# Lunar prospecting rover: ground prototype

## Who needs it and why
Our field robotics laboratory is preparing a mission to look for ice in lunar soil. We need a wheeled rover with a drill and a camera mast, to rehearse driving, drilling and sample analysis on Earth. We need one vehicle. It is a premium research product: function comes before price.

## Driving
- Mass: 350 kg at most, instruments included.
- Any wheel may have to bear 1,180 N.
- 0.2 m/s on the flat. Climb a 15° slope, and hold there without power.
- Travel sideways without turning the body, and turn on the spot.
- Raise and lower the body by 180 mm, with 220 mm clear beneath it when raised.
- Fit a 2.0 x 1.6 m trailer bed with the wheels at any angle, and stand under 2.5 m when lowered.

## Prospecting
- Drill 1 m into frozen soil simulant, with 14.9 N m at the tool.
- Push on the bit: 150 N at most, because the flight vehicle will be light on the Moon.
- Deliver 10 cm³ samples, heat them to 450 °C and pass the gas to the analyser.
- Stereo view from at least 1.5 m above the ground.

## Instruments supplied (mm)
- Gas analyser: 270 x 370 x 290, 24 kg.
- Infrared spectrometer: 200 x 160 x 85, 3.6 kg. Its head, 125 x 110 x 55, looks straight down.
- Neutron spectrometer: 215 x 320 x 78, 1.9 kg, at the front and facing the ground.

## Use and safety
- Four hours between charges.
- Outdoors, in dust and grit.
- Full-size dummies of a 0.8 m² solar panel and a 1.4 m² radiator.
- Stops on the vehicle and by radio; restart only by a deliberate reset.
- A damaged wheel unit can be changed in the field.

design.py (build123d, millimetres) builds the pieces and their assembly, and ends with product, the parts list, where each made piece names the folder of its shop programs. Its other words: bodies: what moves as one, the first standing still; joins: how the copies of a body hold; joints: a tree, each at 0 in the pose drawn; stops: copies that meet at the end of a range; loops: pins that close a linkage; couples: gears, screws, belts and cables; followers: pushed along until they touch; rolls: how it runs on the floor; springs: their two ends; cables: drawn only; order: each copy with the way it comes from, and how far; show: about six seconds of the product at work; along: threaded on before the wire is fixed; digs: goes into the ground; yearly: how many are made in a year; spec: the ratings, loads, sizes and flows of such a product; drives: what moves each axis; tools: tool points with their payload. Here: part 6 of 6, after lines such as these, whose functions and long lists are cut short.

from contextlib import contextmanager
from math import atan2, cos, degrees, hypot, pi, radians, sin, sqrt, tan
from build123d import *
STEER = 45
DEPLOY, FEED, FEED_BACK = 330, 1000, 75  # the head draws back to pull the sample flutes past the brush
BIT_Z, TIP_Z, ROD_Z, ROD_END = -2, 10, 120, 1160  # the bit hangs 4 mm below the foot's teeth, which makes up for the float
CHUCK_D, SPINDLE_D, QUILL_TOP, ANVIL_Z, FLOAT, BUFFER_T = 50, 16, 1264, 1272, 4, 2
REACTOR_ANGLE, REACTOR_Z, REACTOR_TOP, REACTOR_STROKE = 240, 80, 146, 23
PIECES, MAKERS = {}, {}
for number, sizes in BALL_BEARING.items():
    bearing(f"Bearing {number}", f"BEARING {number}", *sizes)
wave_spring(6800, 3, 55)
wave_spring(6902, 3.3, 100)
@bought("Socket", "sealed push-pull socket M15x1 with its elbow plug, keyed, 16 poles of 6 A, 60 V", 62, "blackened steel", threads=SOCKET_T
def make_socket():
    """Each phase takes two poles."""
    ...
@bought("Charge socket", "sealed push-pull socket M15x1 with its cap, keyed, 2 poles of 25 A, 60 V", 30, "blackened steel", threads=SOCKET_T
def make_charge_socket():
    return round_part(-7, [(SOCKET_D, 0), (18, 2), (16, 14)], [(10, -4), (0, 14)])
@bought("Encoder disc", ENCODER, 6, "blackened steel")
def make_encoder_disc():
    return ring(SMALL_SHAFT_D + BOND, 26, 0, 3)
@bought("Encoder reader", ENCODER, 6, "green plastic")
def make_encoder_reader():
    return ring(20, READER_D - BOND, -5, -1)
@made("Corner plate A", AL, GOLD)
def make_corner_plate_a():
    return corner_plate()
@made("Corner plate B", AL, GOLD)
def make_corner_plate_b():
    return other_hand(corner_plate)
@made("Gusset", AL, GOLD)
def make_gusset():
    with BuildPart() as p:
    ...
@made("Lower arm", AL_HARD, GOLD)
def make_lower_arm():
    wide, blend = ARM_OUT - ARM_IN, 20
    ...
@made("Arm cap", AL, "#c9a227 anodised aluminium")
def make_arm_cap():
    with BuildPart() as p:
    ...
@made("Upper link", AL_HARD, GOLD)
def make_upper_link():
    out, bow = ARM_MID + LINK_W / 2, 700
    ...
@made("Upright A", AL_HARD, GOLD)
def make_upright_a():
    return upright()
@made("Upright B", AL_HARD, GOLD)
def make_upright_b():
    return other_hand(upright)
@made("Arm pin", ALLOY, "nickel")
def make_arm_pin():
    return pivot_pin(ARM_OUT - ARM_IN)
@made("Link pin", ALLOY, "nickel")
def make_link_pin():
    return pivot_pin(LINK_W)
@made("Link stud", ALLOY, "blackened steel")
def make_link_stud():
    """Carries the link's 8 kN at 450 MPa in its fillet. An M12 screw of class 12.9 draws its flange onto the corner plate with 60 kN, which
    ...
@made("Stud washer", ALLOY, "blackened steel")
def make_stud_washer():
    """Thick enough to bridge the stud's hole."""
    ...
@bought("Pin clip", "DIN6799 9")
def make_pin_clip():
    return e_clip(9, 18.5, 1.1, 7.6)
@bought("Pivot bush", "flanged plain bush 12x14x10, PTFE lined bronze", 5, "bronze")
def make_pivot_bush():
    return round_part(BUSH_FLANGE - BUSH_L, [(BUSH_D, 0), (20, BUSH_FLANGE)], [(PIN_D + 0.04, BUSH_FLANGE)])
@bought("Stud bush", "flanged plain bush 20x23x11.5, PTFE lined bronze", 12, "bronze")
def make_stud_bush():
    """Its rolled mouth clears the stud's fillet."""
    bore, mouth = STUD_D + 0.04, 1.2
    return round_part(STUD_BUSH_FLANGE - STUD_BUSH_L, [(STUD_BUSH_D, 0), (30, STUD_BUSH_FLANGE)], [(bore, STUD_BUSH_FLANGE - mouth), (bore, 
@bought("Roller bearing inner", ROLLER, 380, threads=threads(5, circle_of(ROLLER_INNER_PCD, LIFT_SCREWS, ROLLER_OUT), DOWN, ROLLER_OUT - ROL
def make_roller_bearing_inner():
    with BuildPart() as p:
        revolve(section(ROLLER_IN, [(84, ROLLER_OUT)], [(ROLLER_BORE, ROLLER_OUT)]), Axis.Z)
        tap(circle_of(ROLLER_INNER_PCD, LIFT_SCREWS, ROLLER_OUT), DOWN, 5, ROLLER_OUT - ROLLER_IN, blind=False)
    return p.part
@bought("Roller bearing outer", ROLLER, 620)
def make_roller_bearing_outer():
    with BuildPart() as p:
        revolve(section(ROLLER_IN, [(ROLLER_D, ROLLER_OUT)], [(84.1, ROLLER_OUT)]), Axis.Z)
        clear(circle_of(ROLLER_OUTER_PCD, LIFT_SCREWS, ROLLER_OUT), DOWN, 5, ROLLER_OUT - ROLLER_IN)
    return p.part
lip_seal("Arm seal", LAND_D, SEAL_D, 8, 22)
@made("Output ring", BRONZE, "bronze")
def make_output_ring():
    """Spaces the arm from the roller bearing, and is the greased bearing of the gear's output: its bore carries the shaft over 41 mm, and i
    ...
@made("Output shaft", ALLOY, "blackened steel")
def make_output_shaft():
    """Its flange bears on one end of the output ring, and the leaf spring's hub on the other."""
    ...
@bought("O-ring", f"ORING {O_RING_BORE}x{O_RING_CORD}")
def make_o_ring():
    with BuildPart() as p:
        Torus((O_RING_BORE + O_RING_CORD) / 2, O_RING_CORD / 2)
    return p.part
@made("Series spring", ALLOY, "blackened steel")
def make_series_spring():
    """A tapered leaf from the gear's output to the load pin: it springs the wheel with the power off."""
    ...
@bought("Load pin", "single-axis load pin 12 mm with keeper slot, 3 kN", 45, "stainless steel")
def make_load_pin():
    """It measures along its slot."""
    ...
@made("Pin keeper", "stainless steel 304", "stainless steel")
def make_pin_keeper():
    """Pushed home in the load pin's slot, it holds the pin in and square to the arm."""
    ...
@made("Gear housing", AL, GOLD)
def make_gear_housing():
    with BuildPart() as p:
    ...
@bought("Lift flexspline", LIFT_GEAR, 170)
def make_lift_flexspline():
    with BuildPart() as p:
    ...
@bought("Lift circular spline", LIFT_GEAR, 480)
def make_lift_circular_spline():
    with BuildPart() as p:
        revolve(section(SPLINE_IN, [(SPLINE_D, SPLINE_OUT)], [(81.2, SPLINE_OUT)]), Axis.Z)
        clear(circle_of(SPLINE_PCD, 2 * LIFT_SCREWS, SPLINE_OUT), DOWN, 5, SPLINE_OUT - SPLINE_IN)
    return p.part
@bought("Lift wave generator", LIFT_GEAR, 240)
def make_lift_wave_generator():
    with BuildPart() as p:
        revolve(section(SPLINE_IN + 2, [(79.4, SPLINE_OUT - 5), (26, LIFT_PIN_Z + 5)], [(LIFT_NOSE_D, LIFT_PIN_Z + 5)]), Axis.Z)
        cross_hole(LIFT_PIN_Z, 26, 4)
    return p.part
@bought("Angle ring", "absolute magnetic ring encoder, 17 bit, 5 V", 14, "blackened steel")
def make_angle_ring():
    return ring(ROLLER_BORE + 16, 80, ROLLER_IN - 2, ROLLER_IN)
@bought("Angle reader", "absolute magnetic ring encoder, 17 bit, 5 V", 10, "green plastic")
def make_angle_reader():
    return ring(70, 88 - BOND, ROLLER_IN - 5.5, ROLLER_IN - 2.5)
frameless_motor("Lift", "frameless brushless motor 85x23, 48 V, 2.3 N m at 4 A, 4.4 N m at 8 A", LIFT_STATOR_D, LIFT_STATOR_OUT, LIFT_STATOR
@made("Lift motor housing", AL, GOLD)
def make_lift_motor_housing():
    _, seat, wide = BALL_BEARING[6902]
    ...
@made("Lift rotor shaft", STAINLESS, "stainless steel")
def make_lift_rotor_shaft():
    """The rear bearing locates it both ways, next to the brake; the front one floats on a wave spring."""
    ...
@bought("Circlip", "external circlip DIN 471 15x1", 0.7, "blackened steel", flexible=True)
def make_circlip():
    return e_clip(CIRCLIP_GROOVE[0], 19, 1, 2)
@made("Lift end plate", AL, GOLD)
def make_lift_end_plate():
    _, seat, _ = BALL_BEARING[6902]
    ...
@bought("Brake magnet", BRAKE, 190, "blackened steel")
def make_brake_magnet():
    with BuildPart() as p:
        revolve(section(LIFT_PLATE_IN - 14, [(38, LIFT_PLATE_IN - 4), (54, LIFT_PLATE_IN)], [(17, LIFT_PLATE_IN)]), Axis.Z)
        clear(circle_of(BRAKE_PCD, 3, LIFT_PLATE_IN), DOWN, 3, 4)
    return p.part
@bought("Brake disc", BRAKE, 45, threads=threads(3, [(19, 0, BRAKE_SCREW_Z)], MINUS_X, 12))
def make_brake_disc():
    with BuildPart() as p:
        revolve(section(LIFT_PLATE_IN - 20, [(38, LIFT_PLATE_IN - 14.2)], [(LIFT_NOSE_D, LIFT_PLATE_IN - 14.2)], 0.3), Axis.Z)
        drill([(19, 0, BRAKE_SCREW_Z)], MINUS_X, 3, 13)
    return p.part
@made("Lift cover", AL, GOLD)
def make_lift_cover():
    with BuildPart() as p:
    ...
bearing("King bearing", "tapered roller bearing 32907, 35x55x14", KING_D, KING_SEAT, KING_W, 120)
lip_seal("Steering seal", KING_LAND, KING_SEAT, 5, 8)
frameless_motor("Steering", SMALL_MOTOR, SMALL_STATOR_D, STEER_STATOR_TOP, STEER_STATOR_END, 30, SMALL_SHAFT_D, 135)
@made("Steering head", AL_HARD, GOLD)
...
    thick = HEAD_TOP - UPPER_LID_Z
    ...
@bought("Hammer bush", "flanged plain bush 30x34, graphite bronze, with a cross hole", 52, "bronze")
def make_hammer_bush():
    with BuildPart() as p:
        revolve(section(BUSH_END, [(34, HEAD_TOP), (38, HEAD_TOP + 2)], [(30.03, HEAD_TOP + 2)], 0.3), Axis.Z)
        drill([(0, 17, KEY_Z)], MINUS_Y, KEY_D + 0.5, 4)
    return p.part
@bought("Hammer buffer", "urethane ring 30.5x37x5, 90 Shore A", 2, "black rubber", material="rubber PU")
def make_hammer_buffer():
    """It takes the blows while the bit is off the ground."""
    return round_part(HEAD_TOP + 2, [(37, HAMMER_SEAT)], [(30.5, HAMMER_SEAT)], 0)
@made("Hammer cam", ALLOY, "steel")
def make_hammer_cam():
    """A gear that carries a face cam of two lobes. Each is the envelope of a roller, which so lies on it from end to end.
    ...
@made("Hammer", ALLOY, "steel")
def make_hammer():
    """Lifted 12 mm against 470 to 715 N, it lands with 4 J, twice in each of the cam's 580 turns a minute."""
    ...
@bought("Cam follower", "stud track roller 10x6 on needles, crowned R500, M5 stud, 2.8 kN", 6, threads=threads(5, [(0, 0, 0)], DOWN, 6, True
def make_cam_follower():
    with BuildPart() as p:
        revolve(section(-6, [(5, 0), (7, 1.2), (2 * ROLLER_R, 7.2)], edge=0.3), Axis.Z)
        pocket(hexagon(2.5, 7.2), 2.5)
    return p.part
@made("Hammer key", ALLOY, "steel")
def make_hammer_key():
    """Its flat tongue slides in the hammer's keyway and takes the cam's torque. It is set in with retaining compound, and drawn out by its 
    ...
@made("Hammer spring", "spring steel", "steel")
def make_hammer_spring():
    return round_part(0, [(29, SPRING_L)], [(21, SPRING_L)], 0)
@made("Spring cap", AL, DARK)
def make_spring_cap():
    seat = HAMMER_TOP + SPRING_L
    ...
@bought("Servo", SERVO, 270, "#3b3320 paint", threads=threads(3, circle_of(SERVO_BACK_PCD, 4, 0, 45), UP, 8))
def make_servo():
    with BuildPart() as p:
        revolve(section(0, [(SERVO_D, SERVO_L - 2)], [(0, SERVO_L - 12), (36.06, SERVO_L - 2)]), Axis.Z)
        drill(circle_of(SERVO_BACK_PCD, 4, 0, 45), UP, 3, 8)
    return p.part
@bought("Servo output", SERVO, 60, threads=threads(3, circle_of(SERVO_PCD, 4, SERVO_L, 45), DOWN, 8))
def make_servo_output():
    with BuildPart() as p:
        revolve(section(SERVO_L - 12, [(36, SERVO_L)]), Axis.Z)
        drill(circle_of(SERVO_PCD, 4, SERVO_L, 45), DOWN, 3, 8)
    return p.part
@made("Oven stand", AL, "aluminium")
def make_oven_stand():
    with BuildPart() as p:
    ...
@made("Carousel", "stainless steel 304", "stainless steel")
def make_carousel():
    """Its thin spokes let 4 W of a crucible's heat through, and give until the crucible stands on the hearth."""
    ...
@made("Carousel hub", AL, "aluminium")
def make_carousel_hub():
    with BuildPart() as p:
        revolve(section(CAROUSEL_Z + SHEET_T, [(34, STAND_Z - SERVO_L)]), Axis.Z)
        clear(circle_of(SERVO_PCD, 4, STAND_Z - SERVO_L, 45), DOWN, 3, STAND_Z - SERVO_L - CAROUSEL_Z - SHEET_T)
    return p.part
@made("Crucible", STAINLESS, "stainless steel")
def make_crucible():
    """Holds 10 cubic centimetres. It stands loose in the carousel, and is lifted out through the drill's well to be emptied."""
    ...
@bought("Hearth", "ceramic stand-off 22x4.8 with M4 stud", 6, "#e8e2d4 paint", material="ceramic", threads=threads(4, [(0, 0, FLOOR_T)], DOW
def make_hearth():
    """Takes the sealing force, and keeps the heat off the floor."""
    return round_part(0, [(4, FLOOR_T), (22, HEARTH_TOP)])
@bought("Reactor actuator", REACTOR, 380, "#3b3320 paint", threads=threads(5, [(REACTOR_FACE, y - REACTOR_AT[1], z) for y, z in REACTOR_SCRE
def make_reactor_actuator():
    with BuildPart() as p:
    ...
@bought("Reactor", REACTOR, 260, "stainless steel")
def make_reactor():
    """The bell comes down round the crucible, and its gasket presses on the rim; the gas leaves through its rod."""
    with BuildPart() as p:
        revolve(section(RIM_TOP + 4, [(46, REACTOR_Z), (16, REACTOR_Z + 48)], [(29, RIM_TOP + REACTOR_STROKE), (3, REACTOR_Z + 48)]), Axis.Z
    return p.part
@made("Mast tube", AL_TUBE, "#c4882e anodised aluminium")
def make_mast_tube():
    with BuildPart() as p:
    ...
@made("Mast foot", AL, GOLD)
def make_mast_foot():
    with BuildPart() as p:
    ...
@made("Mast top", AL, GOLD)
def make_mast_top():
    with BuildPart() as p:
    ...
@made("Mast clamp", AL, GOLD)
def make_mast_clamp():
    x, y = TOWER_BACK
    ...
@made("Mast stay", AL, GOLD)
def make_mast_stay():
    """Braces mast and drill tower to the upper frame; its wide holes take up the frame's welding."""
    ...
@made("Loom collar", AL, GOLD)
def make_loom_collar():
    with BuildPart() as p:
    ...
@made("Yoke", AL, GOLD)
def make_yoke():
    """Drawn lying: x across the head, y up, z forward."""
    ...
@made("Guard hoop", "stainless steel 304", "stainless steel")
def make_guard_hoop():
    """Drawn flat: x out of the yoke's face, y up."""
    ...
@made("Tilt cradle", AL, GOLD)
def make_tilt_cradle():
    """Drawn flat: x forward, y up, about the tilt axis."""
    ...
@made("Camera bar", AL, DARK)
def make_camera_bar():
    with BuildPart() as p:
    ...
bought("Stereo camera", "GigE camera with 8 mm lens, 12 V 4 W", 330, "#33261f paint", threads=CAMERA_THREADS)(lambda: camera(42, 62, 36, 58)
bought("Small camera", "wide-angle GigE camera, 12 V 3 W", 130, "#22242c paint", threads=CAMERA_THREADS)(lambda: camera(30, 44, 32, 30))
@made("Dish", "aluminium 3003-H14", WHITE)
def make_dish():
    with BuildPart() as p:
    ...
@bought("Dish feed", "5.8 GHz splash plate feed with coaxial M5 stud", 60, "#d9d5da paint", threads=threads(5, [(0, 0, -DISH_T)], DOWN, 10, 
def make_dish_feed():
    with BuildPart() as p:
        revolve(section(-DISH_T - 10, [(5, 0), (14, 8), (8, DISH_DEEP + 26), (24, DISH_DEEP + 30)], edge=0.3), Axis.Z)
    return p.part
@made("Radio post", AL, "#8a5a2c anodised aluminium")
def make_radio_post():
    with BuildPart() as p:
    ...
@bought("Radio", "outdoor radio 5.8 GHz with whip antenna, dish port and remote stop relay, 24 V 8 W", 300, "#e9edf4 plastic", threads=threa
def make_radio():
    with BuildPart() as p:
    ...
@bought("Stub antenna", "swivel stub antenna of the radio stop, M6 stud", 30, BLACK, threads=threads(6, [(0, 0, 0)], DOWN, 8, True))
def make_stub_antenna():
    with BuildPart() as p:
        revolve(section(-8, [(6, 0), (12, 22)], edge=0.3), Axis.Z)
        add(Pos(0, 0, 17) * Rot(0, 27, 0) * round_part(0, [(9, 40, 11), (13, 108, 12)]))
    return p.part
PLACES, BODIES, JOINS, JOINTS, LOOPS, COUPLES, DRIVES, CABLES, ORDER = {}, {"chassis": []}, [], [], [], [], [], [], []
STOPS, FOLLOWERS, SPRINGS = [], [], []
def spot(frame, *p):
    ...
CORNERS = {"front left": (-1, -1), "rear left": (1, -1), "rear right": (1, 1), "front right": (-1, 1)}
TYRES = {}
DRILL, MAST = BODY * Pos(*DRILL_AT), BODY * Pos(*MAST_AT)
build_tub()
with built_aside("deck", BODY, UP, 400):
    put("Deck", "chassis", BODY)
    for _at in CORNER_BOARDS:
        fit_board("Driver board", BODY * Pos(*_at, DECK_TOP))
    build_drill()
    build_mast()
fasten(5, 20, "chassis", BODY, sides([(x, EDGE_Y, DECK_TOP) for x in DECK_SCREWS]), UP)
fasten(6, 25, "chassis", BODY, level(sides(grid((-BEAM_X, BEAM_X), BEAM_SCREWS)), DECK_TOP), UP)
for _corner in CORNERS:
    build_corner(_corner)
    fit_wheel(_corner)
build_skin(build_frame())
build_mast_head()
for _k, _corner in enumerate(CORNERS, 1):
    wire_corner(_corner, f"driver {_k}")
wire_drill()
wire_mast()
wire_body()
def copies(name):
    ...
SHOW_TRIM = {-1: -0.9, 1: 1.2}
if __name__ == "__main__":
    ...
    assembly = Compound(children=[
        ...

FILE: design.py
        *copies("Neutron tray"),  # Neutron tray
        *copies("Neutron bracket"),  # Neutron bracket
        *copies("Neutron spectrometer"),  # Neutron spectrometer
        *copies("Left cover"),  # Left cover
        *copies("Pouch"),  # Pouch
        *copies("Right cover"),  # Right cover
        *copies("Loom collar"),  # Loom collar
        *copies("Mast top"),  # Mast top
        *copies("Screw M3x12"),  # Screw M3x12
        *copies("Yoke"),  # Yoke
        *copies("Guard hoop"),  # Guard hoop
        *copies("Small camera"),  # Small camera
        *copies("Radio post"),  # Radio post
        *copies("Tilt cradle"),  # Tilt cradle
        *copies("Screw M3x16"),  # Screw M3x16
        *copies("Camera bar"),  # Camera bar
        *copies("Stereo camera"),  # Stereo camera
        *copies("Dish"),  # Dish
        *copies("Dish feed"),  # Dish feed
        *copies("Radio"),  # Radio
        *copies("Screw M4x25"),  # Screw M4x25
        *copies("Stub antenna"),  # Stub antenna
    ])

product = {
    "name": "Lunar prospecting rover prototype",
    "yearly": 1,
    "pieces": {name: PIECES[name] for name in PLACES},
    "bodies": BODIES,
    # Spring pins, dowels, bushes and lip seals are sold oversize for their press fit, and are drawn at their nominal size
    # Every screw goes in with medium thread locker.
    "joins": JOINS,
    # The controller swings the carousel only while the drill is stowed and the reactor is up.
    # It lifts the reactor off a heated crucible only when the thermocouple reads 45 degrees, and draws the bit back 6 mm before the foot is lowered.
    "joints": JOINTS,
    "stops": STOPS,
    "loops": LOOPS,
    "couples": COUPLES,
    "followers": FOLLOWERS,
    "springs": SPRINGS,
    "drives": DRIVES,
    "tools": [{"on": "Drill bit-1", "at": spot(DRILL, 0, 0, BIT_Z), "payload_kg": 0.02}],
    # Battery rail, 44 V, 45 A: both banks (40 A fuses), main switch, power board. The main switch takes all power off.
    # Charging: each socket has its own 15 A fuse and a lead of 2 x 2.5 mm2, behind the main switch; with the key out it is dead.
    # Motor rail, 44 V, 30 A (60 A fuse): precharge, contactor, one 20 A fuse for each driver board; a diode returns braking current to the banks.
    # Logic rails, 24 V 20 A and 12 V 10 A: the converter, fed before the contactor, through the computer's outlets.
    # Stop loop, 44 V 0.15 A: stop button and radio stop in series with a latching relay, which only the reset button sets. A stop cuts the
    #   motor rail and the switched 24 V, which has three fused outlets: pan, tilt and carousel servos 5 A, the brakes' release 4 A, reactor and heater 7.5 A.
    # Each corner's board, 7 A a channel and 11.6 A peak, with current sensing: lift motor, brake and encoder by the 7 mm loom; steering motor and encoder by
    #   one 6 mm loom; hub motor, brake and encoder by the other; angle ring and load pin by the 3 mm leads. Sensor supplies and hub brake leave by resettable fuses.
    # Brakes: springs set those of the hubs. A relay on each corner's board drops at a stop, under 32 V, at a bridge's fault or when the controller's pulse ends,
    #   and sets the bistable lift brake from a reserve capacitor; a comparator bars its release until that reserve holds 21.5 V.
    # Winch board: both winches by 5 mm looms, four limit switches, the foot's load cell. Head board: rotary and hammer motors by 6 mm looms,
    #   the bit's load cell, temperature probe by the slip ring.
    # Computer: CAN to all boards; pan, tilt, cameras and radio by the mast loom; carousel, reactor and instruments by their own leads.
    "cables": CABLES,
    "order": ORDER,
    "digs": ["Drill bit-1", "Auger tip-1", "Auger rod-1", "Auger flight-1", "Drill foot-1"],
    "rolls": {"along": [1, 0, 0], "wheels": [[f"{c} wheel", TYRES[c]] for c in CORNERS]},
    "show": [
        {"move": {**{f"{c} steer": STEER * sx * sy for c, (sx, sy) in CORNERS.items()}, **{f"{c} lift": SHOW_TRIM[sx] for c, (sx, _) in CORNERS.items()}, "pan": 100, "tilt": 20}, "seconds": 1},
        {"move": {"roll": -400, "front left lift": 22, "pan": -70, "tilt": -15, "feed": 6}, "seconds": 1.3},
        {"move": {"front left lift": SHOW_TRIM[-1], "deployment": -round(spot(DRILL, 0, 0, FOOT_Z)[2])}, "seconds": 0.8},
        {"move": {"feed": -0.6 * FEED, "float": FLOAT, "auger": 1440, "cam": 1080}, "seconds": 1.2, "steady": True},
        {"move": {"feed": 0, "float": 0, "deployment": 0, "pan": 0, "tilt": 0}, "seconds": 0.8},
        {"move": {"carousel": 180}, "seconds": 0.4},
        {"move": {"feed": FEED_BACK, "auger": 2160}, "seconds": 0.5},
        {"move": {"feed": 0, "carousel": 360 - REACTOR_ANGLE}, "seconds": 0.4},
        {"move": {"reactor": -REACTOR_STROKE}, "seconds": 0.3},
    ],
    "spec": {"grams": 300000, "volts": 44, "hot": {"Reactor-1": 450},
             "loads": [{"on": TYRES[c], "newtons": 1180, "way": [0, 0, 1]} for c in ("front left", "rear left")] + [{"joint": "auger", "newton_metres": 14.9}]},
}
